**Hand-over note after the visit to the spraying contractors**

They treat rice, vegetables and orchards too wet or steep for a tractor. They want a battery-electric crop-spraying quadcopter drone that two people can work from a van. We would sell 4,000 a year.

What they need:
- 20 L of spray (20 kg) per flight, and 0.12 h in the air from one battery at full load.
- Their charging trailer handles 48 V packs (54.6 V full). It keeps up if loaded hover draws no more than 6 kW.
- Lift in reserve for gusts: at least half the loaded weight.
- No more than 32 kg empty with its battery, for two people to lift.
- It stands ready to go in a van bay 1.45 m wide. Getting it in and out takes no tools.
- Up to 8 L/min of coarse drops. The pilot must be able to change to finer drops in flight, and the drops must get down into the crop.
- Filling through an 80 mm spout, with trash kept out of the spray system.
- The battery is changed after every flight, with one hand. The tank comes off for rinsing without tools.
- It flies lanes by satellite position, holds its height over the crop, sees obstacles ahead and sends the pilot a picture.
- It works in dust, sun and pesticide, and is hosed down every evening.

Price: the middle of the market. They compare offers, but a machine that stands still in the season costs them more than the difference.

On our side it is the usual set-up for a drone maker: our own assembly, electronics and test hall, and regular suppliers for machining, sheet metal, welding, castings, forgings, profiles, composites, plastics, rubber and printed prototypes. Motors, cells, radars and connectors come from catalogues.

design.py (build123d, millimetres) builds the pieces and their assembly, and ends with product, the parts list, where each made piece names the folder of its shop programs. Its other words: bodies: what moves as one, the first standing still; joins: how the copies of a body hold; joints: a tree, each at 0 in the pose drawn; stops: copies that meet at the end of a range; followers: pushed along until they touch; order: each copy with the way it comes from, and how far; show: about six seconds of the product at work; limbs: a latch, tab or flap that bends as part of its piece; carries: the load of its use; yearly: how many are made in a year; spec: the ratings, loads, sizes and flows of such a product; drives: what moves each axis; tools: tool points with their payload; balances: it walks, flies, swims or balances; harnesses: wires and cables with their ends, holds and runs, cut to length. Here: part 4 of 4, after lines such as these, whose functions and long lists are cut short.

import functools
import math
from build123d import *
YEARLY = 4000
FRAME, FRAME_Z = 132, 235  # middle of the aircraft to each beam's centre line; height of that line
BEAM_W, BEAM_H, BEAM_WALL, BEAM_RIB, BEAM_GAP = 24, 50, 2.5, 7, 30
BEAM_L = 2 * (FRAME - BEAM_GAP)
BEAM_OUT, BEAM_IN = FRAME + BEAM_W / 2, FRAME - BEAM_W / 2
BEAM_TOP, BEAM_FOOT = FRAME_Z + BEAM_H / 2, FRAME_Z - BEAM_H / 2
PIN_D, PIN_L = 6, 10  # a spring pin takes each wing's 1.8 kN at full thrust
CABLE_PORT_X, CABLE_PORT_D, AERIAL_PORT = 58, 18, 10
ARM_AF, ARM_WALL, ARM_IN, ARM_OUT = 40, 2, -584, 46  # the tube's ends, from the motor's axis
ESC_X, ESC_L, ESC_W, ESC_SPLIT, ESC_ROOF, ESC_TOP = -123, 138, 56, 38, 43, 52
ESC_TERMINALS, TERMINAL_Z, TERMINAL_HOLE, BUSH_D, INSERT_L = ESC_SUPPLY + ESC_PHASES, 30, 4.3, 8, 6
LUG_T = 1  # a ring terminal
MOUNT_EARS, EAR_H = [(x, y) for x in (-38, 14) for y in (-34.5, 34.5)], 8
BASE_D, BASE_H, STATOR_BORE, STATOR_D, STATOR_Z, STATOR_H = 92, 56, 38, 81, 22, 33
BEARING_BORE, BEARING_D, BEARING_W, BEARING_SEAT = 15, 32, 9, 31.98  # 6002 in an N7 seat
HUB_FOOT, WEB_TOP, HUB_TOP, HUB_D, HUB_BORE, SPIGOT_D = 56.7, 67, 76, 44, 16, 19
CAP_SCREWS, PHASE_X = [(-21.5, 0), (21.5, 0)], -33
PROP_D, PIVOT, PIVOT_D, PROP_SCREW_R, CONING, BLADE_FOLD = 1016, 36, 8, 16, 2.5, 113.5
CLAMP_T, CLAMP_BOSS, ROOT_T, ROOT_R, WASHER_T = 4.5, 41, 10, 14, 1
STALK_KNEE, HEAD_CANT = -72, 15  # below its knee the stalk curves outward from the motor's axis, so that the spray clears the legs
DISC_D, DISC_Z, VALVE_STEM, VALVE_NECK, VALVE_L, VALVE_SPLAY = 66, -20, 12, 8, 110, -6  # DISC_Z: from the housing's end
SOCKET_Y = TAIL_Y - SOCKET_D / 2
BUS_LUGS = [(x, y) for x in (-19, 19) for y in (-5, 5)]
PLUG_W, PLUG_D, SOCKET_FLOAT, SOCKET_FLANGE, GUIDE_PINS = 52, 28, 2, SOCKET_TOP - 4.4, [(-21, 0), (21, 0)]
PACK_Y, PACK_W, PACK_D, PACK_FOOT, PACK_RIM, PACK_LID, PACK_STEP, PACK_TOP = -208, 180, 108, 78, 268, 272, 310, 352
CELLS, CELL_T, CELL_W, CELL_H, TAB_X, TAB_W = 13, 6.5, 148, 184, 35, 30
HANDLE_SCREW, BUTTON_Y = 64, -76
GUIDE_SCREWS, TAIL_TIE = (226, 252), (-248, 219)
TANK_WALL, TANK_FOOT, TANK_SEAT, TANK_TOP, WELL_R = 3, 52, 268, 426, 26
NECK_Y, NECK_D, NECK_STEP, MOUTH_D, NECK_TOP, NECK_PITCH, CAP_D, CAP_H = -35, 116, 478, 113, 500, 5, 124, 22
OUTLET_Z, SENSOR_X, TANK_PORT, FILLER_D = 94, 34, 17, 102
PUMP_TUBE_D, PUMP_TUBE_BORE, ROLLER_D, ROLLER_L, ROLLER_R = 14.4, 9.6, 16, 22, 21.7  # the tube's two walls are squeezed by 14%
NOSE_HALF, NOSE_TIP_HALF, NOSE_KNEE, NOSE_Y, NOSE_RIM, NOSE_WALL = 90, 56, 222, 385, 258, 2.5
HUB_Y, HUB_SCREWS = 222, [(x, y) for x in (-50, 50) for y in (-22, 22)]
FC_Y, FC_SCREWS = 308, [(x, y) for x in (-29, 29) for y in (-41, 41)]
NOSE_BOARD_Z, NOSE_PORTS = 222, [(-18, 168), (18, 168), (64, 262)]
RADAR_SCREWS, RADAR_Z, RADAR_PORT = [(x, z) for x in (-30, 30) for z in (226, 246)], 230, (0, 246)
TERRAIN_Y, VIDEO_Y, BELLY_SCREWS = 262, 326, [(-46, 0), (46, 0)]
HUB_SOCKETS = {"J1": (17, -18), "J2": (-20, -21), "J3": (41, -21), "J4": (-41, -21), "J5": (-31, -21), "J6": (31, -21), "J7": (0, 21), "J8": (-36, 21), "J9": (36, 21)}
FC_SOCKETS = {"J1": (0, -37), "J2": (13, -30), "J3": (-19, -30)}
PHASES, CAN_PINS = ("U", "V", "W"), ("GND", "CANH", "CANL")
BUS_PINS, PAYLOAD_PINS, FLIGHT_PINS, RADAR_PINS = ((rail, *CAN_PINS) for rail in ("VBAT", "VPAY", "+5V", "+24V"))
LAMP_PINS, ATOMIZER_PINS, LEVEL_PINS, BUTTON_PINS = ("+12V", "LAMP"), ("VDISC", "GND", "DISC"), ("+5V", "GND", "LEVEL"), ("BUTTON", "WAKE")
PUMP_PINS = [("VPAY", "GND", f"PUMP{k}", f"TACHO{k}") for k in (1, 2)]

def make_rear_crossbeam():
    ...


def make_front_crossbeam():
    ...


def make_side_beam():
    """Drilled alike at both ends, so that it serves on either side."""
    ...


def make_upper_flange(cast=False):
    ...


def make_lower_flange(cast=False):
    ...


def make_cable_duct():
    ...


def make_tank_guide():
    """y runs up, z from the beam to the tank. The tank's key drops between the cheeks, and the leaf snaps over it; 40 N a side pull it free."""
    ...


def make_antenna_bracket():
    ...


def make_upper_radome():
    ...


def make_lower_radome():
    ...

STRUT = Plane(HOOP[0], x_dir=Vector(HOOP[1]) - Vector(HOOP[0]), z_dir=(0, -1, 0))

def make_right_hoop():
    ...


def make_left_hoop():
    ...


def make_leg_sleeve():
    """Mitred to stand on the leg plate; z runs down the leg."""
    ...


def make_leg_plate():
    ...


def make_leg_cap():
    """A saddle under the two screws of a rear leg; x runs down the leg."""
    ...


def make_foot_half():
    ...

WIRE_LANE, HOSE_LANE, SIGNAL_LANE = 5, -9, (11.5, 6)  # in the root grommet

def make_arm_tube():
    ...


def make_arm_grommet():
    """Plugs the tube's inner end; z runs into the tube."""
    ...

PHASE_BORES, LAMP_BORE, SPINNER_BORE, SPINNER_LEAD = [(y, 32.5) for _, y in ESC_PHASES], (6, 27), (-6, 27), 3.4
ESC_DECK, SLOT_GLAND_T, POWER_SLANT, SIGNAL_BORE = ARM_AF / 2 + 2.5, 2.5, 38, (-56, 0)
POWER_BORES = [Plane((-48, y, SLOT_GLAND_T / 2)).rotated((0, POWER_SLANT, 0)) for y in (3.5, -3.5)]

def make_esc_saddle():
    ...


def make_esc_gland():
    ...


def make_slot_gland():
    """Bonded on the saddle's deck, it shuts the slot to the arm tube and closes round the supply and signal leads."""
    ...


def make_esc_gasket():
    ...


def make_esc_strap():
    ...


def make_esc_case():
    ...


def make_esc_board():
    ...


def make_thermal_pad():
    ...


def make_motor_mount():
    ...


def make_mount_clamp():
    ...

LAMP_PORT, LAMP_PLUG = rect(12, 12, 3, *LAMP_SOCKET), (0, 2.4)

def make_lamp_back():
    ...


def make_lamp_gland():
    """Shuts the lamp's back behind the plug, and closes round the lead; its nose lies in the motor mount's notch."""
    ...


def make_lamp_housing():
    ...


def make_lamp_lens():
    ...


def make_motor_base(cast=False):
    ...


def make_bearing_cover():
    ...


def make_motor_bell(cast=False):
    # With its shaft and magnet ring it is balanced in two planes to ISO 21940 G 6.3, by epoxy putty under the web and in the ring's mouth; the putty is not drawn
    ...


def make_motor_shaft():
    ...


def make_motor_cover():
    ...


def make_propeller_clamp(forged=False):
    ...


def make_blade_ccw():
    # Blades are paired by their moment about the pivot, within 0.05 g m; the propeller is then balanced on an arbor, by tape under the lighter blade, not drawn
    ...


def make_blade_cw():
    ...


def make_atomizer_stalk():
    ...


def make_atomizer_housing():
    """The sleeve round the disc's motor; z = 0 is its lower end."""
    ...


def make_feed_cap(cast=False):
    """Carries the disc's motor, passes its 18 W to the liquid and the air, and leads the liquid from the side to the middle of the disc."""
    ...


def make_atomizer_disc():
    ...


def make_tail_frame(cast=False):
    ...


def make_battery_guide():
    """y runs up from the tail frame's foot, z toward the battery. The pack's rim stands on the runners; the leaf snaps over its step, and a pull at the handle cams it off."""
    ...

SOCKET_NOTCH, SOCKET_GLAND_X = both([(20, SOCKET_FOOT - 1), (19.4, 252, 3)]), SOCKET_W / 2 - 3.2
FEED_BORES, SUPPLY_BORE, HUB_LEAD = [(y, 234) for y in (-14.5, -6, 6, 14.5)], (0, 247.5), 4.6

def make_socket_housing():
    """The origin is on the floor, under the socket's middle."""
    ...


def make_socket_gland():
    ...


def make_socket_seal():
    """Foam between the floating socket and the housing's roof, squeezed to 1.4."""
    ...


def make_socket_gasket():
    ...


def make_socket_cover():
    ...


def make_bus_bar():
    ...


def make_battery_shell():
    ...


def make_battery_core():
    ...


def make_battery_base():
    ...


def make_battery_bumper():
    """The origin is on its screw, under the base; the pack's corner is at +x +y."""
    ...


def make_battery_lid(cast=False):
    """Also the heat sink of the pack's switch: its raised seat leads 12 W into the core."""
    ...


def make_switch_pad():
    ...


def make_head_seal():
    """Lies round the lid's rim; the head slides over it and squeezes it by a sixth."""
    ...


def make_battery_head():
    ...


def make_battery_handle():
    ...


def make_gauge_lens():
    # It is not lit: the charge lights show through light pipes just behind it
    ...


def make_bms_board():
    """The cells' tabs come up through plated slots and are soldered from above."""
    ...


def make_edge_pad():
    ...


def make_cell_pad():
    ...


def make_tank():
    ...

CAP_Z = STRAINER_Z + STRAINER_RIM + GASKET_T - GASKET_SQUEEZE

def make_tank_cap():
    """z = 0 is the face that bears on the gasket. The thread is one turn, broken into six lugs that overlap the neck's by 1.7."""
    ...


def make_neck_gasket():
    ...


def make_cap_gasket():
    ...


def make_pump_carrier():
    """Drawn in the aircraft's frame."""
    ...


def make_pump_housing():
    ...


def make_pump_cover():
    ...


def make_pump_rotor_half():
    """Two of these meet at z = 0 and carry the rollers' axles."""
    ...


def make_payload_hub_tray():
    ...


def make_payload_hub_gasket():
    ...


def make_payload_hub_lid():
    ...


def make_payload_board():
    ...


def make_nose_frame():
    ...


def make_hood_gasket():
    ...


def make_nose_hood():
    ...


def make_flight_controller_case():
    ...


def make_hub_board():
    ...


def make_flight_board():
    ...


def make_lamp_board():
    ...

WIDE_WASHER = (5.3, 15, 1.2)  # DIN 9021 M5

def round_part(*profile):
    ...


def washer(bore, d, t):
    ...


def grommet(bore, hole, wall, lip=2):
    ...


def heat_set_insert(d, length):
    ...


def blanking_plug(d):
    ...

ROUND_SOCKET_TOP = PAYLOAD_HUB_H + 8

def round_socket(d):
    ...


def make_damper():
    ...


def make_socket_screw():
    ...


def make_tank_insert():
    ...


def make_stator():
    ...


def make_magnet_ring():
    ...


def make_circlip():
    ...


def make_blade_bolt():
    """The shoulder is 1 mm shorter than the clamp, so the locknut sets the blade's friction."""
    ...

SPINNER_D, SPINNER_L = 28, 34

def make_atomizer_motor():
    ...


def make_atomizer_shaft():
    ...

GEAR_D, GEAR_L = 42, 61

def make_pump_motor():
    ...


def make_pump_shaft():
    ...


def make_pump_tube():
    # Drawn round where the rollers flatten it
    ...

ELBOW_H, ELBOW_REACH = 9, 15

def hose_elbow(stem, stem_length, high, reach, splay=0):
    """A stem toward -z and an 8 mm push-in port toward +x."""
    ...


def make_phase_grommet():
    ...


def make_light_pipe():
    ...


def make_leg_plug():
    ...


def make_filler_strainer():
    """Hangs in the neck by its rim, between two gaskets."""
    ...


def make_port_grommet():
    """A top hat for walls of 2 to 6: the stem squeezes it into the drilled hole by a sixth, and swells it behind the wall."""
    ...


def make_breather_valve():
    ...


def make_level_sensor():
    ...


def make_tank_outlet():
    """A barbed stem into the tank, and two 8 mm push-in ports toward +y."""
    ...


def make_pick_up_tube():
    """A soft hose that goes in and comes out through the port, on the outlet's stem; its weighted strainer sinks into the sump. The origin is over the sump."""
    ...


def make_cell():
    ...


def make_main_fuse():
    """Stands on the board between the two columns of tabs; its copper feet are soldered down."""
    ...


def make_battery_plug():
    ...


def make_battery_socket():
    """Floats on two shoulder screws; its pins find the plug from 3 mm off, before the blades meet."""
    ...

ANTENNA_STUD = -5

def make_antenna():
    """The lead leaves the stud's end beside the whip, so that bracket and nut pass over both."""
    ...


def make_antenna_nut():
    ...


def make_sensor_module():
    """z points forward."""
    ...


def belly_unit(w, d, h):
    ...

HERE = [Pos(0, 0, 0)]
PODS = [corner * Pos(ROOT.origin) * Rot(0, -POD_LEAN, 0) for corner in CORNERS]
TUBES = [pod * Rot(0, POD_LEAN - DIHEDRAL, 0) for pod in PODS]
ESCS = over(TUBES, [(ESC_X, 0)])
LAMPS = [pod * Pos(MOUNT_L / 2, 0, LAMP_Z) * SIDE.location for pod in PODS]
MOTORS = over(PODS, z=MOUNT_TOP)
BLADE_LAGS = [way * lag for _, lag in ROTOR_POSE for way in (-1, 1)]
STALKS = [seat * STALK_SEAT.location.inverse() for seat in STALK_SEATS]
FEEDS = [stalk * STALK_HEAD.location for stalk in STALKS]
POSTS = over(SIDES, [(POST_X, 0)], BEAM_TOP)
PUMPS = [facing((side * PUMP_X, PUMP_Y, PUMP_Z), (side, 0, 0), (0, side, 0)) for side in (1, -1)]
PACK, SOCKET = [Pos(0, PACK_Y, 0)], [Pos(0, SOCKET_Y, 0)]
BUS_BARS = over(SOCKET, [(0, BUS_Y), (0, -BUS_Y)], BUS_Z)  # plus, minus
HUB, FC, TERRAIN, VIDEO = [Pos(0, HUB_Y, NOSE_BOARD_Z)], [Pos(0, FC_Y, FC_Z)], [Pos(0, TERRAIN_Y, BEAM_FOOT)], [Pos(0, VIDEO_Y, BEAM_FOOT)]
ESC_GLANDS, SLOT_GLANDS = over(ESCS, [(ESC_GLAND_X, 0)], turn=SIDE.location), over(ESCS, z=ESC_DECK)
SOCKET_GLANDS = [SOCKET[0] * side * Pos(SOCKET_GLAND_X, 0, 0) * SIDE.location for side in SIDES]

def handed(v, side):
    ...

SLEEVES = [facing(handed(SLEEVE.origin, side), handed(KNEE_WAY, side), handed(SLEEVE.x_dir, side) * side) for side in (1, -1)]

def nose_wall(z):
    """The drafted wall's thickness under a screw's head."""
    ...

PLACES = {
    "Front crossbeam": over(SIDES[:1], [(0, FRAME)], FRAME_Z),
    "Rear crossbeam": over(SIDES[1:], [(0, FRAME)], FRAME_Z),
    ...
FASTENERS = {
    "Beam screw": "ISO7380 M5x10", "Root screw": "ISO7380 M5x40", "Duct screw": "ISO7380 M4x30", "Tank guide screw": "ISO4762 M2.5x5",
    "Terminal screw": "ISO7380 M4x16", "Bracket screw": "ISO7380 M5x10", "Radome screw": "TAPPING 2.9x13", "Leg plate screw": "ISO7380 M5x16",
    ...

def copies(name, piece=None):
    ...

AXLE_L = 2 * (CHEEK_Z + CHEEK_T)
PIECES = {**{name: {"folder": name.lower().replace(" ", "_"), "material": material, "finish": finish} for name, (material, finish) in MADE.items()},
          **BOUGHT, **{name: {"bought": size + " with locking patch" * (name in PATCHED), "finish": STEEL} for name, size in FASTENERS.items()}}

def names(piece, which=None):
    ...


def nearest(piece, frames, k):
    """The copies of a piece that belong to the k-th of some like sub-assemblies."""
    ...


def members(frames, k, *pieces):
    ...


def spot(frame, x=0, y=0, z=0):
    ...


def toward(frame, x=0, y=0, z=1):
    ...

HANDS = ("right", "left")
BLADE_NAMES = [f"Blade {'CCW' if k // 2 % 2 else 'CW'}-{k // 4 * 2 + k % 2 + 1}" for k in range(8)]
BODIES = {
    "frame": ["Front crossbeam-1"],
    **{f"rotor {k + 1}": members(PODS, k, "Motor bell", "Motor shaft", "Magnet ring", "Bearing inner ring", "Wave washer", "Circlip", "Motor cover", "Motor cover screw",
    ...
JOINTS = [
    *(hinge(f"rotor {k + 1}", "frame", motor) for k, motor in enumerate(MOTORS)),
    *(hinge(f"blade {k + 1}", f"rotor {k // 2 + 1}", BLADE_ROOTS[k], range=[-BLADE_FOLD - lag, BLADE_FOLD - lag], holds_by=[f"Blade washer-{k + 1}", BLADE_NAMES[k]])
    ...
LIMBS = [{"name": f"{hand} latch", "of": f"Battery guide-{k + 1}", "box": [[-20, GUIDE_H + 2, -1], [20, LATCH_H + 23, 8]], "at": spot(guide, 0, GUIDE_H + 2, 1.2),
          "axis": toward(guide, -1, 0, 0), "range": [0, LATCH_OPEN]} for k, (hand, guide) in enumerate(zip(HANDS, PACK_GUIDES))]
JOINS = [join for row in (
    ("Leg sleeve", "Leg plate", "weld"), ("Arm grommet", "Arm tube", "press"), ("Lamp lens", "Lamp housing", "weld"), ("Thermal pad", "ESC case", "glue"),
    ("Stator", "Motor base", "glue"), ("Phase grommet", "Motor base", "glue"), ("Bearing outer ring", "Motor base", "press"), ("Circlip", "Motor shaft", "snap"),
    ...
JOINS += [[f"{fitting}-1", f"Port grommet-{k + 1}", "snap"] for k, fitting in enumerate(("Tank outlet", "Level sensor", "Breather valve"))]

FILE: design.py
JOINS += [[f"Tank pad-{k + 1}", beam_name, "glue"] for k, beam_name in enumerate(("Side beam-1", "Side beam-2", "Front crossbeam-1") * 2)]
JOINS += [[f"Leg plug-{k + 1}", f"{hand.title()} hoop-1", "press"] for k, hand in enumerate(HANDS)]
BEAMS = [(name, place) for piece in ("Front crossbeam", "Rear crossbeam", "Side beam") for name, place in zip(names(piece), PLACES[piece])]
JOINS += [[pin, name, "press"] for k, (name, _) in enumerate(BEAMS) for pin in members([place for _, place in BEAMS], k, "Wing pin")]
JOINS += [[f"Roller axle-{k + 1}", f"Pump rotor half-{k // 3 + half}", "press"] for k in range(6) for half in (1, 3)]

UP, DOWN = (0, 0, 1), (0, 0, -1)


def put(piece, which=None, way=UP, travel=70):
    """Steps for copies of a piece; way is in the piece's own coordinates, and copies that come the same way share a step."""
    steps = {}
    for k in range(len(PLACES[piece])) if which is None else which:
        steps.setdefault(tuple(toward(PLACES[piece][k], *way)), []).append(f"{piece}-{k + 1}")
    if "x" in FASTENERS.get(piece, ""):
        travel = float(FASTENERS[piece].split("x")[1]) + 1
    elif piece in FASTENERS:
        travel = 10
    return [{"put": group, "from": list(way), "travel": travel} for way, group in steps.items()]


def fit(frames, k, *rows):
    """Steps for the k-th sub-assembly's copies; a row is a piece, or (piece, way, travel)."""
    rows = [(row,) if isinstance(row, str) else row for row in rows]
    return [step for piece, *how in rows for step in put(piece, nearest(piece, frames, k), *how)]


def sideways(piece, which, lift, way):
    """Steps for fasteners that are brought in from the side, then along their axis."""
    return [{"put": [f"{piece}-{k + 1}"], "path": [[lift * v for v in toward(PLACES[piece][k])], [90 * v for v in way]]} for k in which]


def fit_all(*rows):
    return fit(HERE, 0, *rows)


def aside(name, steps, way, travel, **more):
    return [{"group": name, "steps": steps}, {"put": [f"@{name}"], "from": way, "travel": travel, **more}]


def pod_steps(k):
    up, out = toward(PODS[k]), toward(LAMPS[k])
    bearings = [{"put": [f"Bearing outer ring-{n}", f"Bearing inner ring-{n}"], "from": toward(PODS[k], *way), "travel": 20} for n, way in ((k + 1, DOWN), (k + 5, UP))]
    motor = [*fit(PODS, k, "Motor base"), *bearings, *fit(PODS, k, "Phase grommet", "Stator", "Wave washer"),
             *aside(f"bell {k + 1}", fit(PODS, k, "Motor bell", ("Motor shaft", UP, 90), ("Magnet ring", DOWN)), up, 70),
             *fit(PODS, k, ("Circlip", DOWN, 10), ("Bearing cover", DOWN, 10), "Bearing cover screw", "Motor cover", "Motor cover screw")]
    nuts = [step for n, (_, y) in enumerate(MOUNT_EARS) for step in sideways("Mount nut", [4 * k + n], 10, toward(PODS[k], 0, y, 0))]
    return aside(f"pod {k + 1}", [
        *fit(PODS, k, "Motor mount"), *aside(f"motor {k + 1}", motor, up, 20), *fit(PODS, k, ("Motor washer", UP, 15), "Motor screw"),
        *aside(f"lamp {k + 1}", fit(PODS, k, "Lamp back", "Lamp board", "Lamp board screw", ("Lamp gland", DOWN, 10)), out, 20),
        *aside(f"lamp housing {k + 1}", fit(PODS, k, "Lamp housing", ("Lamp lens", DOWN)), out, 30), *fit(PODS, k, "Lamp screw")], up, 70
    ) + fit(PODS, k, ("Mount clamp", DOWN), "Mount screw") + nuts + fit(PODS, k, "Cross bolt", "Cross nut")


def propeller_steps(k):
    pair = (2 * k, 2 * k + 1)
    steps = [*put("Propeller clamp", [k]), *put("Blade bolt", pair), *put("Blade washer", pair), {"put": [BLADE_NAMES[n] for n in pair], "from": toward(PODS[k]), "travel": 60},
             *put("Blade washer", [n + 8 for n in pair]), *put("Propeller clamp", [k + 4], DOWN), *put("Blade nut", pair)]
    return aside(f"propeller {k + 1}", steps, toward(PODS[k]), 40) + fit(PODS, k, "Propeller screw")


def atomizer_steps(k):
    """The stalk is screwed on first, while a straight driver still reaches past it."""
    head = fit(FEEDS, k, "Feed cap") + [{"put": members(FEEDS, k, "Atomizer motor", "Atomizer shaft"), "from": toward(FEEDS[k]), "travel": 30}]
    head += fit(FEEDS, k, "Atomizer motor screw")
    return [*fit(FEEDS, k, ("Atomizer stalk", DOWN, 30), "Stalk screw", ("Atomizer housing", DOWN, 20)),
            *aside(f"atomizer head {k + 1}", head, toward(FEEDS[k], *DOWN), 50), *fit(FEEDS, k, "Feed cap screw", ("Anti-drip valve", UP, 20), ("Atomizer disc", DOWN, 20), "Disc screw")]


def pump_steps(k):
    out, three = toward(PUMPS[k]), range(3 * k, 3 * k + 3)
    rotor = [*put("Pump rotor half", [k]), *({"put": [f"Roller axle-{n + 1}", f"Roller-{n + 1}"], "from": out, "travel": 30} for n in three), *put("Pump rotor half", [k + 2])]
    return [{"put": members(PUMPS, k, "Pump motor", "Pump shaft"), "from": [0, 1, 0], "travel": 60}, *fit(PUMPS, k, "Pump housing", "Pump motor screw"),
            *aside(f"pump rotor {k + 1}", [*rotor, *put("Pump tube", [k], (0, -1, 0), 90)], out, 50), *fit(PUMPS, k, "Pump cover", "Pump cover screw", ("Pump elbow", UP, 20))]


def esc_steps(k):
    """The lugs already lie on their posts in the open saddle; five screws from above clamp the board's bushes on them."""
    up = toward(ESCS[k])
    return [*aside(f"ESC {k + 1}", fit(PODS, k, "ESC board", ("Terminal bush", DOWN)), up, 20), *fit(PODS, k, "Terminal screw", ("ESC gasket", UP, 10)),
            *aside(f"ESC case {k + 1}", fit(PODS, k, "ESC case", ("Thermal pad", DOWN)), up, 15), *fit(PODS, k, "ESC screw")]


def hoop_steps(k):
    side = (1, -1)[k]
    feet = [step for n in range(4 * k, 4 * k + 4) for step in put("Foot half", [n], UP, 30)] + put("Foot screw", range(4 * k, 4 * k + 4))
    socket = aside(f"leg socket {k + 1}", put("Leg plate", [k]) + put("Leg sleeve", [k]), toward(SLEEVES[k], *DOWN), 60)
    return [*aside(f"hoop {k + 1}", [*put(f"{HANDS[k].title()} hoop"), *put("Leg plug", [k], UP, 12), *feet, *socket, *put("Sleeve bolt", [k]), *put("Sleeve nut", [k])],
                   [round(v, 6) for v in handed(STRUT.x_dir, side)], 90), *fit(POSTS, k, "Leg plate screw", ("Leg cap", UP, 30), "Leg screw")]


TANK_STEPS = [
    *fit_all("Tank", ("Tank nut", UP, 20), ("Port grommet", UP, 15)), {"put": ["Pick-up tube-1"], "in_place": "threaded"},
    *fit_all("Tank outlet", ("Level sensor", UP, 20), "Breather valve"),
    *fit_all("Neck gasket", ("Filler strainer", UP, 80), ("Pump carrier", (0, 1, 0)), "Carrier screw", "Payload hub tray", "Payload hub gasket"),
    *aside("payload board", fit_all("Payload board", "Payload socket", "Pump socket", "Level socket"), (0, 1, 0), 30), *fit_all("Payload hub lid", "Payload hub screw"),
    *pump_steps(0), *pump_steps(1)]
PACK_STEPS = [
    *fit_all("Battery core", ("Battery base", DOWN), ("Battery bumper", DOWN), "Bumper screw", ("Battery shell", UP, 200)),
    *fit_all(("Cell pad", (0, 1, 0), 200), ("Edge pad", (0, 1, 0), 200)),
    *(step for k in range(CELLS) for step in put("Cell", [k], UP, 200)), *fit_all("Battery lid", "Switch pad", "Head seal"),
    *aside("BMS", fit_all("BMS board", ("Battery plug", DOWN), "Main fuse"), UP, 30), *put("BMS screw"),
    *aside("battery head", fit_all("Battery head", "Gauge lens", "Light pipe", "Battery button", "Battery handle", "Handle screw"), UP, 50), *put("Head screw")]
ORDER = [
    *put("Front crossbeam"), *put("Lower flange", [0, 1], DOWN), *put("Side beam"), *put("Lower flange", [2, 3], DOWN), *put("Rear crossbeam"),
    *put("Wing pin", range(8), UP, 12), *put("Beam screw", range(16)),
    *fit_all(("Tail frame", (0, -1, 0)), ("Nose frame", (0, 1, 0)), ("End washer", UP, 15), "Nose bolt", "Nose nut", "Tail screw"),
    *fit_all(("Battery guide", UP, 20), "Battery guide screw", ("Tank guide", UP, 20), ("Aerial grommet", UP, 10), ("Crossbeam grommet", UP, 12)),
    *sideways("Tank guide screw", range(8), 30, UP),
    *fit_all(("Nose grommet", DOWN, 10), "Sensor module", "Sensor screw", ("Terrain radar", DOWN), "Terrain screw", ("Video link", DOWN), "Video link screw"),
    *fit_all("Hub board", "Hub screw", "Damper insert", "Damper", "Flight board", "Flight controller case", "Flight controller screw"),
    *aside("socket", [*put("Socket housing"), *aside("contacts", fit_all("Battery socket", "Socket seal", ("Bus bar", DOWN), "Bus screw"), DOWN, 70),
                      *fit_all(("Socket screw", UP, 12), ("Socket gland", (0, -1, 0), 40), ("Socket blanking plug", UP, 10))], (0, -1, 0), 30), *fit_all("Socket housing screw"),
    *fit_all("Antenna bracket", "Bracket screw", ("Antenna", UP, 100), ("Antenna nut", DOWN, 95), ("Upper radome", UP, 60), ("Lower radome", DOWN, 95), "Radome screw"),
    *(step for k in range(4) for step in aside(f"arm {k + 1}", fit(PODS, k, "Arm tube", ("Arm grommet", DOWN, 10), "ESC saddle", ("ESC strap", DOWN), "Strap screw",
                                                                   "Terminal insert", ("Slot gland", UP, 20), ("ESC gland", (0, 1, 0), 20), ("ESC blanking plug", UP, 10)), UP, 40)),
    *fit_all("Lug screw", "Upper flange"), *put("Wing pin", range(8, 16), UP, 12), *put("Root screw"), *put("Beam screw", range(16, 32)), *put("Tank pad", way=DOWN),
    *hoop_steps(0), *hoop_steps(1),
    *(step for k in range(4) for step in pod_steps(k)), *atomizer_steps(0), *atomizer_steps(1),
    *(step for k in range(4) for step in esc_steps(k)),
    *fit_all("Hood gasket", "Nose hood", "Hood screw"), *aside("tank", TANK_STEPS, UP, 260),
    *fit_all(("Cable duct", DOWN, 30), "Duct screw"), *aside("socket cover", fit_all("Socket cover", "Socket gasket"), DOWN, 70), *put("Socket cover screw"),
    *aside("cap", fit_all("Tank cap", ("Cap gasket", DOWN)), UP, 18, lead=NECK_PITCH, at=[0, NECK_Y, CAP_Z]),
    *(step for k in range(4) for step in propeller_steps(k)),
    *aside("battery", PACK_STEPS, UP, 280),
]


# ---------------------------------------------------------------- wiring and hoses
#
# Rails
#   VBAT  48 V (54.6 full), 125 A in loaded hover: 13 cells, the main fuse and the BMS board's switch in the plus lead (the isolator and short-circuit trip, worked by the battery's button), plug, socket, bus bars
#   VPAY  48 V, 3.1 A: the socket's fused lead and the hub board's 5 A fuse      VDISC  48 V, 1.9 A: a 3 A fuse on each rear ESC board
#   +24V  0.8 A and +5V 0.5 A: converters on the hub board                       +12V   0.2 A: a converter on each ESC board
# Loads
#   rotor motors, 31 A each in hover (49 A in the winding, 40 A rms a lead), 70 A for seconds: the bridge on the arm's ESC board, by "Phase"; fed by "Right power" and "Left power", commanded by "ESC signal"
#   atomizer motors (own drivers): ESC board J5, by "Atomizer"; lamps: ESC board J4, by "Lamp"
#   pump motors (own drivers and Hall sensors): payload board J2 and J3, by "Pump"; level sensor: its J4, by "Level"; the board by "Payload"
#   obstacle radar and camera: hub board J8, by "Sensor"; terrain radar: J9, by "Terrain"; flight board: J7, by "Flight"; antennas: flight board J2 and J3, by "Aerial"
#   video link: power and the camera's Ethernet from the sensor module, by "Video"
# The arms' supply and signal leads are laid while the frame's corners are still open.

WIRE_COLOURS = {"GND": "black", "CANH": "yellow", "CANL": "green", "U": "black", "V": "black", "W": "black"}
ARM_SIDES = (1, -1, -1, 1)


def led(frame, *points):
    return [spot(frame, *p) for p in points]


def sided(side, *points):
    return [[side * x, y, z] for x, y, z in points]


def socket(board_name, ref, **more):
    return {"board": board_name, "ref": ref, **more}


def terminal(on, by, frame, place, way, **more):
    return {"on": on, "by": by, "at": spot(frame, *place), "out": toward(frame, *way), **more}


def lug(k, n, way):
    """A ring terminal on the n-th post of a speed controller."""
    return terminal(f"Terminal insert-{len(ESC_TERMINALS) * k + n + 1}", "ring M4", ESCS[k], (*ESC_TERMINALS[n], TERMINAL_Z), (way, 0, 0), row=toward(ESCS[k]), fitted_in_place=True)


def hold(side, place, way, **more):
    return dict(zip(("at", "along"), sided(side, place, way)), **more)


def in_root(k, lane, across=0):
    return {"by": f"Arm grommet-{k + 1}", "at": spot(TUBES[k], ARM_IN + 1.5, across, lane), "along": toward(TUBES[k], 1, 0, 0)}


def in_deck(k, bore):
    return {"by": f"Slot gland-{k + 1}", "at": spot(SLOT_GLANDS[k] * bore.location), "along": toward(SLOT_GLANDS[k] * bore.location)}


def in_nose(k):
    return {"by": f"Nose grommet-{k + 1}", "at": [*NOSE_PORTS[k], BEAM_FOOT + NOSE_WALL / 2], "along": list(DOWN)}


def wires(pins, size, amps, signal_size=None):
    """From end a to end b, pin for pin; the first two carry the current."""
    return [[net, f"a.{k}", f"b.{k}", f"{size if k < 3 else signal_size or size} silicone {WIRE_COLOURS.get(net, 'red' if k == 1 else 'white')}", amps if k < 3 else 0.05]
            for k, net in enumerate(pins, 1)]


def lead(name, after, a, b, via, cores, cover="twisted", **holds):
    return {"name": name, "after": after, "ends": {"a": a, "b": b}, "holds": holds, "runs": [{"via": ["a", *via, "b"], **({"cover": cover} if cover else {})}], "wires": cores}


def line(name, after, a, b, via, kind, d, **holds):
    return {"name": name, "after": after, "ends": {"a": a, "b": b}, "holds": holds, "runs": [["a", *via, "b"]], "cables": [{"kind": kind, "d": d, "from": "a", "to": "b"}]}


def power_harness(side):
    front, rear = (0, 3) if side > 0 else (1, 2)
    ends, runs, cores = {}, [], []
    for k, y in ((front, -5), (rear, 5)):
        for n, (net, colour) in enumerate((("VBAT", "red"), ("GND", "black"))):
            ends[f"{colour}{k}"] = terminal(f"Bus bar-{n + 1}", "ring M4", BUS_BARS[n], (side * BUS_LUGS[-1][0], y, 0), (side, 0, 0), row=list(DOWN), fitted_in_place=True)
            ends[f"{colour}_esc{k}"] = lug(k, n, -1)
            bore_y, bore_z = FEED_BORES[2 * (1 - n) + (y > 0)]
            runs += [{"via": [f"{colour}{k}", 58 if y > 0 else (56, 61)[n], [side * (SOCKET_GLAND_X + 1), SOCKET_Y + bore_y, bore_z], "socket"], "cover": "braid"},
                     [f"slot{k}", 40, f"{colour}_deck{k}", 20, f"{colour}_esc{k}"]]
            cores.append([net, f"{colour}{k}.1", f"{colour}_esc{k}.1", f"6 mm2 silicone {colour}", 33])
    runs += [{"via": ["socket", 65, "tail", 56, "fork"], "cover": "braid"},
             {"via": ["fork", 130, *sided(side, (112, -140, 197), (119, -127, 212), (129, -131, 232)), f"root{rear}"], "cover": "braid"},
             {"via": ["fork", 395, *sided(side, (138, -140, 192), (142, -90, 198), (142, -50, 202), (142, 56, 202), (127, 98, 196), (123, 120, 209), (130, 130, 232)), f"root{front}"],
              "cover": "braid"},
             *({"via": [f"root{k}", 380, f"slot{k}"], "cover": "braid"} for k in (front, rear))]
    return {"name": f"{HANDS[side < 0].title()} power", "after": "@arm 4", "ends": ends, "runs": runs, "wires": cores,
            "holds": {"socket": hold(side, (80, -299, 222), (0.8, 0.4, -0.45)), "tail": hold(side, (107, TAIL_TIE[0], 204), (0, 1, 0), tie="Tail frame-1"),
                      "fork": hold(side, (112, -195, 198), (0.1, 1, -0.1)), **{f"root{k}": in_root(k, WIRE_LANE) for k in (front, rear)},
                      **{f"{colour}_deck{k}": in_deck(k, bore) for k in (front, rear) for colour, bore in zip(("red", "black"), POWER_BORES)},
                      **{f"slot{k}": {"at": spot(ESCS[k], -80, 0, WIRE_LANE), "along": toward(ESCS[k], 1, 0, 0)} for k in (front, rear)}}}


def from_nose(side, dz):
    """Through the nose's port and along inside the crossbeam to the front corner."""
    return sided(side, (CABLE_PORT_X, 175, FRAME_Z + 4 + dz), (CABLE_PORT_X, BEAM_OUT + 2, FRAME_Z + dz), (CABLE_PORT_X + 16, FRAME, FRAME_Z + dz), (BEAM_L / 2 + 2, FRAME, FRAME_Z + dz))


def arm_leads(k):
    side, esc, pod, name = ARM_SIDES[k], ESCS[k], PODS[k], f"ESC board-{k + 1}"
    x, y = HUB_SOCKETS[f"J{k + 3}"]
    corner = sided(side, (124, 133, 241)) if k < 2 else sided(side, (124, 124, 237), (FRAME, 102, 239), (FRAME, NECK_Y, 243), (FRAME, -102, 240), (FRAME, -124, 241))
    signal = [[x, HUB_Y + y - 6, 242], *from_nose(side, 4 if k < 2 else 0), *corner,
              "root", 436, *led(esc, (-400, 12, 7), (-260, 12, 7), (-120, 11, 9), (-80, 5, 14), (-62, 0.5, 15)), spot(SLOT_GLANDS[k], *SIGNAL_BORE)]  # it slides in that bore
    leads = [
        lead(f"ESC signal {k + 1}", "@arm 4", socket("Hub board-1", f"J{k + 3}", keyed="numbered sleeves"), socket(name, "J3", fitted_in_place=True),
             [175 if k < 2 else 435, *signal], wires(CAN_PINS, "AWG26", 0.05), "sleeve", root=in_root(k, *SIGNAL_LANE[::-1])),
        *(lead(f"Phase {net}{k + 1}", f"Cross nut-{k + 1}", lug(k, n + 2, 1), terminal(f"Stator-{k + 1}", "lead", MOTORS[k], (PHASE_X, 6 * (n - 1), STATOR_Z - 4), DOWN),
               [68, spot(ESC_GLANDS[k], *PHASE_BORES[n], 1), spot(pod, PHASE_X, 6 * (n - 1), 56)], [[net, "a.1", "b.1", "AWG10 silicone black", 40]], None) for n, net in enumerate(PHASES)),
        lead(f"Lamp {k + 1}", f"Cross nut-{k + 1}", socket(name, "J4", fitted_in_place=True), socket(f"Lamp board-{k + 1}", "J1", after=f"Lamp board-{k + 1}"),
             [160, *led(esc, (49, 20, 29), (57, 10, 26)), spot(ESC_GLANDS[k], *LAMP_BORE, 1), *led(pod, (-36, 6, 24), (-14, 2.5, 32), (36, 0, 33)), spot(LAMPS[k], *LAMP_PLUG)], wires(LAMP_PINS, "AWG26", 0.05))]
    if k > 1:
        leads.append(lead(f"Atomizer {k - 1}", f"Disc screw-{k - 1}", socket(name, "J5", fitted_in_place=True),
                          terminal(f"Atomizer motor-{k - 1}", "lead", FEEDS[k - 2], (0, 0, SPINNER_L), UP),
                          [270, *led(esc, (49, -20, 29), (57, -10, 26)), spot(ESC_GLANDS[k], *SPINNER_BORE, 1), *led(pod, (-36, -6, 24), (-14, -2, 28), (0, 0, 18), (0, 0, -40)),
                           spot(STALKS[k - 2], z=STALK_KNEE)],
                          wires(ATOMIZER_PINS, "AWG24", 1.9)))
    return leads


def round_plug(piece, k, by, **more):
    return terminal(f"{piece}-{k + 1}", by, PLACES[piece][k], (0, 0, ROUND_SOCKET_TOP), UP, **more)


def side_lines(k):
    side, arm, valve = (1, -1)[k], 3 - k, PLACES["Anti-drip valve"][1 - k] * Pos(0, 0, VALVE_NECK) * Rot(0, -VALVE_SPLAY, 0)
    inlet, outlet = (terminal(f"Pump elbow-{n + 1}", "fitting", PLACES["Pump elbow"][n], (ELBOW_REACH, 0, ELBOW_H), (1, 0, 0)) for n in (2 * k, 2 * k + 1))
    x, y = FC_SOCKETS[f"J{k + 2}"]
    return [
        line(f"Suction hose {k + 1}", "Pump elbow-4", terminal("Tank outlet-1", "fitting", PLACES["Tank outlet"][0], (-8 * side, 16, 12), (0, 1, 0)), inlet,
             [99, [side * 26, 45, 150]], "black PU hose 8x6", 8),
        line(f"Spray hose {k + 1}", "@tank", outlet, terminal(f"Anti-drip valve-{2 - k}", "fitting", valve, (VALVE_L, 0, 0), (1, 0, 0)),
             [274, *sided(side, (119, 76, 178), (122, 50, 195), (122, -54, 197), (118, -96, 197), (126, -119, 209)), "root",
              572, *led(TUBES[arm], (ARM_IN + 30, 0, HOSE_LANE), (-200, 0, HOSE_LANE), (-125, 0, -5), (-80, 0, -18)), *led(PODS[arm], (-60, 0, -50))], "black PU hose 8x6", 8,
             root=in_root(arm, HOSE_LANE)),
        lead(f"Pump {k + 1}", "Pump elbow-4", round_plug("Pump socket", k, "M8 4", keyed="each reaches its own side"),
             terminal(f"Pump motor-{k + 1}", "lead", PUMPS[k], (0, GEAR_D / 2, -46), (0, 1, 0)), [100, *sided(side, (20, 112, 172), (19, 90, 158))], wires(PUMP_PINS[k], "AWG24", 1.5), "sleeve"),
        line(f"Aerial {k + 1}", "Antenna nut-2", socket("Flight board-1", f"J{k + 2}", exit=[-side, 0, 0], keyed="each reaches its own side"),
             terminal(f"Antenna-{k + 1}", "lead", POSTS[k], (-3.4, 0, ANTENNA_STUD), DOWN),
             [510, [x - side * 9, FC_Y + y - 4, 236], [x - side * 5, FC_Y + y - 22, 246], [side * 50, 215, 243], *from_nose(side, -4),
              *sided(side, (123, 123, 231), (FRAME, 102, 231), (FRAME - 2, 20, 233), (BEAM_OUT, 0, FRAME_Z), (190, 0, 242), (240, 0, 243))], "coax RG178", 1.8)]


def hub_lead(name, after, ref, b, via, cores, cover="twisted", **holds):
    return lead(name, after, socket("Hub board-1", ref, keyed="numbered sleeves", fitted_in_place=cover != "twisted"), b, via, cores, cover, **holds)

HARNESSES = [
    power_harness(1), power_harness(-1), *(h for k in range(4) for h in arm_leads(k)), *side_lines(0), *side_lines(1),
    hub_lead("Hub supply", "@arm 4", "J1", terminal("Battery socket-1", "lead", SOCKET[0], (PLUG_W / 2, *SUPPLY_BORE), (1, 0, 0)),
             [75, [18, 192, 252], [*NOSE_PORTS[1], 228], "nose", 515, [40, 158, 196], [120, 84, 186], [142, 54, 191], [142, -54, 191], [132, -140, 181], [101, -195, 189],
              "tail", 142, [92, -280, 206], [80, -285, 236], [64, -301, 247], spot(SOCKET_GLANDS[0], *SUPPLY_BORE, 1)], wires(BUS_PINS, "AWG20", 3.6, "AWG24"), "braid",
             nose=in_nose(1), tail=hold(1, (97, TAIL_TIE[0], 206), (0, -1, 0), tie="Tail frame-1")),
    hub_lead("Payload", "@arm 4", "J2", round_plug("Payload socket", 0, "M12 4", after="@tank"),
             [75, [-18, 192, 252], [*NOSE_PORTS[0], 228], "nose", 120, [-18, 150, 188]], wires(PAYLOAD_PINS, "AWG20", 3.1, "AWG24"), "braid", nose=in_nose(0)),
    hub_lead("Flight", "Flight controller screw-4", "J7", socket("Flight board-1", "J1"), [54, [0, 257, 248]], wires(FLIGHT_PINS, "AWG26", 0.5)),
    hub_lead("Sensor", "Flight controller screw-4", "J8", terminal("Sensor module-1", "lead", HERE[0], (RADAR_PORT[0], NOSE_Y, RADAR_PORT[1]), (0, -1, 0)),
             [170, [-36, 256, 246], [-28, 330, 249], [-4, 368, 246]], wires(RADAR_PINS, "AWG26", 0.7)),
    hub_lead("Terrain", "Flight controller screw-4", "J9", terminal("Terrain radar-1", "lead", TERRAIN[0], (34.5, 0, -13), (1, 0, 0)),
             [110, [46, 250, 243], [*NOSE_PORTS[2], 226], [*NOSE_PORTS[2], 206], [52, TERRAIN_Y, 197]], wires(RADAR_PINS, "AWG26", 0.1), "sleeve"),
    line("Video", "Video link screw-2", terminal("Sensor module-1", "lead", HERE[0], (0, NOSE_Y, BEAM_FOOT - 8), (0, -1, 0)),
         terminal("Video link-1", "lead", VIDEO[0], (0, 21, -8), (0, 1, 0)), [40], "Cat6 with 24 V on its spare pairs", 4),
    lead("Level", "Pump elbow-4", round_plug("Level socket", 0, "M8 3"), terminal("Level sensor-1", "lead", PLACES["Level sensor"][0], (0, 9, 9), (0, 1, 0)),
         [170, [0, 112, 172], [2, 80, 152], [30, 50, 140], [SENSOR_X, 41, 118]], wires(LEVEL_PINS, "AWG26", 0.01), "sleeve"),
    lead("Button", "BMS screw-6", socket("BMS board-1", "J4"), terminal("Battery button-1", "lead", PACK[0], (0, BUTTON_Y, PACK_TOP - 16), DOWN),
         [130, *led(PACK[0], (-56, -30, 303), (-25, -52, 304), (-26, -90, 306), (-4, -88, 314))], wires(BUTTON_PINS, "AWG26", 0.01)),
]

ROTOR_HANDS = (-1, 1, -1, 1)
FLOWS = [{"of": "water", "bar": bar, "in": inlet, "out": outlet, "bore": bore} for bar, inlet, outlet, bore in (
    (0.04, [0, NECK_Y, TANK_SEAT], spot(PLACES["Tank outlet"][0], 8, 13, 12), 6),
    (1.2, *(spot(elbow, ELBOW_REACH - 2, 0, ELBOW_H) for elbow in PLACES["Pump elbow"][:2]), 6))]


def running(rotor_turns, spray_turns):
    return {**{f"rotor {k + 1}": hand * 360 * rotor_turns for k, hand in enumerate(ROTOR_HANDS)},
            **{f"{hand} atomizer": -1080 * spray_turns for hand in HANDS}, "right pump": 360 * spray_turns, "left pump": -360 * spray_turns}


product = {
    "name": "Crop-spraying quadcopter, 20 L",
    "yearly": YEARLY,
    "pieces": PIECES,
    "bodies": BODIES,
    "joins": JOINS,
    "joints": JOINTS,
    "limbs": LIMBS,
    "followers": [{"joint": f"{hand} latch", "between": [f"{hand} latch", "Battery head-1"], "toward": -1} for hand in HANDS],
    "stops": [{"joint": "battery", "at": 0, "between": ["Battery head-1", "Battery guide-1"]}],
    "drives": [
        *({"joint": f"rotor {k}", "by": [f"Stator-{k}", f"Magnet ring-{k}"], "rated": 6, "peak": 11, "speed": 2900 * 6} for k in (1, 2, 3, 4)),
        *({"joint": f"{hand} atomizer", "by": members(FEEDS, k, "Atomizer motor", "Atomizer shaft"), "rated": 0.05, "peak": 0.2, "speed": 16000 * 6} for k, hand in enumerate(HANDS[::-1])),
        *({"joint": f"{hand} pump", "by": members(PUMPS, k, "Pump motor", "Pump shaft"), "rated": 1.2, "peak": 2, "speed": 480 * 6} for k, hand in enumerate(HANDS))],
    "tools": [{"on": "Tank-1", "at": [0, 15, TANK_SEAT + 20], "payload_kg": 20}],
    "balances": True,
    "carries": [{"on": ["Tank-1"], "newtons": 200}],
    "harnesses": HARNESSES,
    "order": ORDER,
    "show": [{"move": {f"blade {k + 1}": -lag for k, lag in enumerate(BLADE_LAGS)}, "seconds": 0.5}, {"light": True, "seconds": 0.5},
             {"move": running(2, 0), "seconds": 1.5}, {"move": running(12, 5), "seconds": 3.5, "steady": True}],
    "spec": {"grams": 28500, "volts": 48, "watts": 6000, "run_hours": 0.12, "flows": FLOWS,  # mass: empty, with its battery
             "loads": [{"on": "Motor base-1", "newtons": 210, "way": toward(MOTORS[0])}, {"on": "Battery handle-1", "newtons": 200, "way": list(UP)}]},
}


if __name__ == "__main__":
    assembly = Compound(children=[
        *copies("Front crossbeam", make_front_crossbeam()),  # Front crossbeam
        *copies("Rear crossbeam", make_rear_crossbeam()),  # Rear crossbeam
        *copies("Side beam", make_side_beam()),  # Side beam
        *copies("Lower flange", make_lower_flange()),  # Lower flange
        *copies("Upper flange", make_upper_flange()),  # Upper flange
        *copies("Cable duct", make_cable_duct()),  # Cable duct
        *copies("Tank guide", make_tank_guide()),  # Tank guide
        *copies("Antenna bracket", make_antenna_bracket()),  # Antenna bracket
        *copies("Upper radome", make_upper_radome()),  # Upper radome
        *copies("Lower radome", make_lower_radome()),  # Lower radome
        *copies("Right hoop", make_right_hoop()),  # Right hoop
        *copies("Left hoop", make_left_hoop()),  # Left hoop
        *copies("Leg plate", make_leg_plate()),  # Leg plate
        *copies("Leg sleeve", make_leg_sleeve()),  # Leg sleeve
        *copies("Leg cap", make_leg_cap()),  # Leg cap
        *copies("Foot half", make_foot_half()),  # Foot half
        *copies("Arm tube", make_arm_tube()),  # Arm tube
        *copies("Arm grommet", make_arm_grommet()),  # Arm grommet
        *copies("ESC saddle", make_esc_saddle()),  # ESC saddle
        *copies("ESC strap", make_esc_strap()),  # ESC strap
        *copies("ESC board", make_esc_board()),  # ESC board
        *copies("Thermal pad", make_thermal_pad()),  # Thermal pad
        *copies("ESC case", make_esc_case()),  # ESC case
        *copies("Motor mount", make_motor_mount()),  # Motor mount
        *copies("Mount clamp", make_mount_clamp()),  # Mount clamp
        *copies("Lamp back", make_lamp_back()),  # Lamp back
        *copies("Lamp board", make_lamp_board()),  # Lamp board
        *copies("Lamp housing", make_lamp_housing()),  # Lamp housing
        *copies("Lamp lens", make_lamp_lens()),  # Lamp lens
        *copies("Motor base", make_motor_base()),  # Motor base
        *copies("Bearing cover", make_bearing_cover()),  # Bearing cover
        *copies("Motor shaft", make_motor_shaft()),  # Motor shaft
        *copies("Motor bell", make_motor_bell()),  # Motor bell
        *copies("Motor cover", make_motor_cover()),  # Motor cover
        *copies("Propeller clamp", make_propeller_clamp()),  # Propeller clamp
        *copies("Blade CW", make_blade_cw()),  # Blade CW
        *copies("Blade CCW", make_blade_ccw()),  # Blade CCW
        *copies("Atomizer stalk", make_atomizer_stalk()),  # Atomizer stalk
        *copies("Atomizer housing", make_atomizer_housing()),  # Atomizer housing
        *copies("Feed cap", make_feed_cap()),  # Feed cap
        *copies("Atomizer disc", make_atomizer_disc()),  # Atomizer disc
        *copies("Tail frame", make_tail_frame()),  # Tail frame
        *copies("Battery guide", make_battery_guide()),  # Battery guide
        *copies("Socket housing", make_socket_housing()),  # Socket housing
        *copies("Bus bar", make_bus_bar()),  # Bus bar
        *copies("Socket cover", make_socket_cover()),  # Socket cover
        *copies("Battery core", make_battery_core()),  # Battery core
        *copies("Battery base", make_battery_base()),  # Battery base
        *copies("Battery shell", make_battery_shell()),  # Battery shell
        *copies("Battery bumper", make_battery_bumper()),  # Battery bumper
        *copies("Cell pad", make_cell_pad()),  # Cell pad
        *copies("Edge pad", make_edge_pad()),  # Edge pad
        *copies("Battery lid", make_battery_lid()),  # Battery lid
        *copies("BMS board", make_bms_board()),  # BMS board
        *copies("Battery head", make_battery_head()),  # Battery head
        *copies("Battery handle", make_battery_handle()),  # Battery handle
        *copies("Gauge lens", make_gauge_lens()),  # Gauge lens
        *copies("Tank", make_tank()),  # Tank
        *copies("Tank cap", make_tank_cap()),  # Tank cap
        *copies("Cap gasket", make_cap_gasket()),  # Cap gasket
        *copies("Neck gasket", make_neck_gasket()),  # Neck gasket
        *copies("Pump carrier", make_pump_carrier()),  # Pump carrier
        *copies("Pump housing", make_pump_housing()),  # Pump housing
        *copies("Pump rotor half", make_pump_rotor_half()),  # Pump rotor half
        *copies("Pump cover", make_pump_cover()),  # Pump cover
        *copies("Payload hub tray", make_payload_hub_tray()),  # Payload hub tray
        *copies("Payload board", make_payload_board()),  # Payload board
        *copies("Payload hub lid", make_payload_hub_lid()),  # Payload hub lid
        *copies("Nose frame", make_nose_frame()),  # Nose frame
        *copies("Nose hood", make_nose_hood()),  # Nose hood
        *copies("Hub board", make_hub_board()),  # Hub board
        *copies("Flight board", make_flight_board()),  # Flight board
        *copies("Flight controller case", make_flight_controller_case()),  # Flight controller case
        *copies("ESC gland", make_esc_gland()),  # ESC gland
        *copies("Slot gland", make_slot_gland()),  # Slot gland
        *copies("Lamp gland", make_lamp_gland()),  # Lamp gland
        *copies("ESC gasket", make_esc_gasket()),  # ESC gasket
        *copies("Socket gland", make_socket_gland()),  # Socket gland
        *copies("Socket seal", make_socket_seal()),  # Socket seal
        *copies("Socket gasket", make_socket_gasket()),  # Socket gasket
        *copies("Switch pad", make_switch_pad()),  # Switch pad
        *copies("Head seal", make_head_seal()),  # Head seal
        *copies("Payload hub gasket", make_payload_hub_gasket()),  # Payload hub gasket
        *copies("Hood gasket", make_hood_gasket()),  # Hood gasket
        *copies("Tank pad", round_part((0, 0), (10, 0), (10, BEAM_TOP - TANK_SEAT, 1), (0, BEAM_TOP - TANK_SEAT))),  # Tank pad
        *copies("Antenna", make_antenna()),  # Antenna
        *copies("Antenna nut", make_antenna_nut()),  # Antenna nut
        *copies("Stator", make_stator()),  # Stator
        *copies("Magnet ring", make_magnet_ring()),  # Magnet ring
        *copies("Bearing outer ring", washer(21, BEARING_D, BEARING_W)),  # Bearing outer ring
        *copies("Bearing inner ring", washer(BEARING_BORE, 20.4, BEARING_W)),  # Bearing inner ring
        *copies("Wave washer", washer(15.2, 20, HUB_FOOT - BASE_H)),  # Wave washer
        *copies("Circlip", make_circlip()),  # Circlip
        *copies("Blade washer", washer(PIVOT_D + 0.1, 25, WASHER_T)),  # Blade washer
        *copies("Blade bolt", make_blade_bolt()),  # Blade bolt
        *copies("Atomizer motor", make_atomizer_motor()),  # Atomizer motor
        *copies("Atomizer shaft", make_atomizer_shaft()),  # Atomizer shaft
        *copies("Anti-drip valve", hose_elbow(6, VALVE_STEM, VALVE_NECK, VALVE_L, VALVE_SPLAY)),  # Anti-drip valve
        *copies("Battery socket", make_battery_socket()),  # Battery socket
        *copies("Battery plug", make_battery_plug()),  # Battery plug
        *copies("Main fuse", make_main_fuse()),  # Main fuse
        *copies("Cell", make_cell()),  # Cell
        *copies("Battery button", round_part((0, -16), (6.1, -16), (6.1, -5), (6.5, -2.5), (6.1, -2.5), (6.1, 0), (8, 0), (7.5, 1.5), (0, 2))),  # Battery button
        *copies("Filler strainer", make_filler_strainer()),  # Filler strainer
        *copies("Breather valve", make_breather_valve()),  # Breather valve
        *copies("Tank outlet", make_tank_outlet()),  # Tank outlet
        *copies("Level sensor", make_level_sensor()),  # Level sensor
        *copies("Tank nut", make_tank_insert()),  # Tank nut
        *copies("Pump motor", make_pump_motor()),  # Pump motor
        *copies("Pump shaft", make_pump_shaft()),  # Pump shaft
        *copies("Roller axle", round_part((0, -AXLE_L / 2), (3, -AXLE_L / 2, 0.5), (3, AXLE_L / 2, 0.5), (0, AXLE_L / 2))),  # Roller axle
        *copies("Roller", washer(6.1, ROLLER_D, ROLLER_L)),  # Roller
        *copies("Pump tube", make_pump_tube()),  # Pump tube
        *copies("Pump elbow", hose_elbow(PUMP_TUBE_BORE + 0.2, 14, ELBOW_H, ELBOW_REACH)),  # Pump elbow
        *copies("Nose grommet", grommet(4.6, 14, NOSE_WALL)),  # Nose grommet
        *copies("Sensor module", make_sensor_module()),  # Sensor module
        *copies("Terrain radar", belly_unit(72, 56, 18)),  # Terrain radar
        *copies("Pick-up tube", make_pick_up_tube()),  # Pick-up tube
        *copies("Leg plug", make_leg_plug()),  # Leg plug
        *copies("Phase grommet", make_phase_grommet()),  # Phase grommet
        *copies("Light pipe", make_light_pipe()),  # Light pipe
        *copies("Motor washer", washer(*WIDE_WASHER)),  # Motor washer
        *copies("End washer", washer(*WIDE_WASHER)),  # End washer
        *copies("Port grommet", make_port_grommet()),  # Port grommet
        *copies("Video link", belly_unit(64, 44, 16)),  # Video link
        *copies("Wing pin", round_part((1.9, 0), (PIN_D / 2 - 0.3, 0), (PIN_D / 2 + 0.02, 1), (PIN_D / 2 + 0.02, PIN_L), (1.9, PIN_L))),  # Wing pin
        *copies("Aerial grommet", grommet(4, AERIAL_PORT, BEAM_WALL, 1)),  # Aerial grommet
        *copies("Crossbeam grommet", grommet(14, CABLE_PORT_D, BEAM_WALL + nose_wall(FRAME_Z))),  # Crossbeam grommet
        *copies("Terminal insert", heat_set_insert(4, INSERT_L)),  # Terminal insert
        *copies("Terminal bush", washer(TERMINAL_HOLE, BUSH_D, ESC_SPLIT - TERMINAL_Z - LUG_T)),  # Terminal bush
        *copies("ESC blanking plug", blanking_plug(SPINNER_LEAD)),  # ESC blanking plug
        *copies("Socket blanking plug", blanking_plug(HUB_LEAD)),  # Socket blanking plug
        *copies("Payload socket", round_socket(12)),  # Payload socket
        *copies("Pump socket", round_socket(8)),  # Pump socket
        *copies("Level socket", round_socket(8)),  # Level socket
        *copies("Damper insert", heat_set_insert(3, 4)),  # Damper insert
        *copies("Damper", make_damper()),  # Damper
        *copies("Beam screw"),  # Beam screw
        *copies("Root screw"),  # Root screw
        *copies("Duct screw"),  # Duct screw
        *copies("Tank guide screw"),  # Tank guide screw
        *copies("Terminal screw"),  # Terminal screw
        *copies("Bracket screw"),  # Bracket screw
        *copies("Radome screw"),  # Radome screw
        *copies("Leg plate screw"),  # Leg plate screw
        *copies("Sleeve bolt"),  # Sleeve bolt
        *copies("Sleeve nut"),  # Sleeve nut
        *copies("Leg screw"),  # Leg screw
        *copies("Foot screw"),  # Foot screw
        *copies("Strap screw"),  # Strap screw
        *copies("ESC screw"),  # ESC screw
        *copies("Mount screw"),  # Mount screw
        *copies("Mount nut"),  # Mount nut
        *copies("Cross bolt"),  # Cross bolt
        *copies("Cross nut"),  # Cross nut
        *copies("Lamp board screw"),  # Lamp board screw
        *copies("Lamp screw"),  # Lamp screw
        *copies("Motor screw"),  # Motor screw
        *copies("Bearing cover screw"),  # Bearing cover screw
        *copies("Motor cover screw"),  # Motor cover screw
        *copies("Propeller screw"),  # Propeller screw
        *copies("Blade nut"),  # Blade nut
        *copies("Stalk screw"),  # Stalk screw
        *copies("Feed cap screw"),  # Feed cap screw
        *copies("Atomizer motor screw"),  # Atomizer motor screw
        *copies("Disc screw"),  # Disc screw
        *copies("Tail screw"),  # Tail screw
        *copies("Nose bolt"),  # Nose bolt
        *copies("Nose nut"),  # Nose nut
        *copies("Battery guide screw"),  # Battery guide screw
        *copies("Socket housing screw"),  # Socket housing screw
        *copies("Socket screw", make_socket_screw()),  # Socket screw
        *copies("Bus screw"),  # Bus screw
        *copies("Lug screw"),  # Lug screw
        *copies("Socket cover screw"),  # Socket cover screw
        *copies("Bumper screw"),  # Bumper screw
        *copies("BMS screw"),  # BMS screw
        *copies("Head screw"),  # Head screw
        *copies("Handle screw"),  # Handle screw
        *copies("Carrier screw"),  # Carrier screw
        *copies("Pump motor screw"),  # Pump motor screw
        *copies("Pump cover screw"),  # Pump cover screw
        *copies("Payload hub screw"),  # Payload hub screw
        *copies("Hood screw"),  # Hood screw
        *copies("Hub screw"),  # Hub screw
        *copies("Flight controller screw"),  # Flight controller screw
        *copies("Sensor screw"),  # Sensor screw
        *copies("Terrain screw"),  # Terrain screw
        *copies("Video link screw"),  # Video link screw
    ])
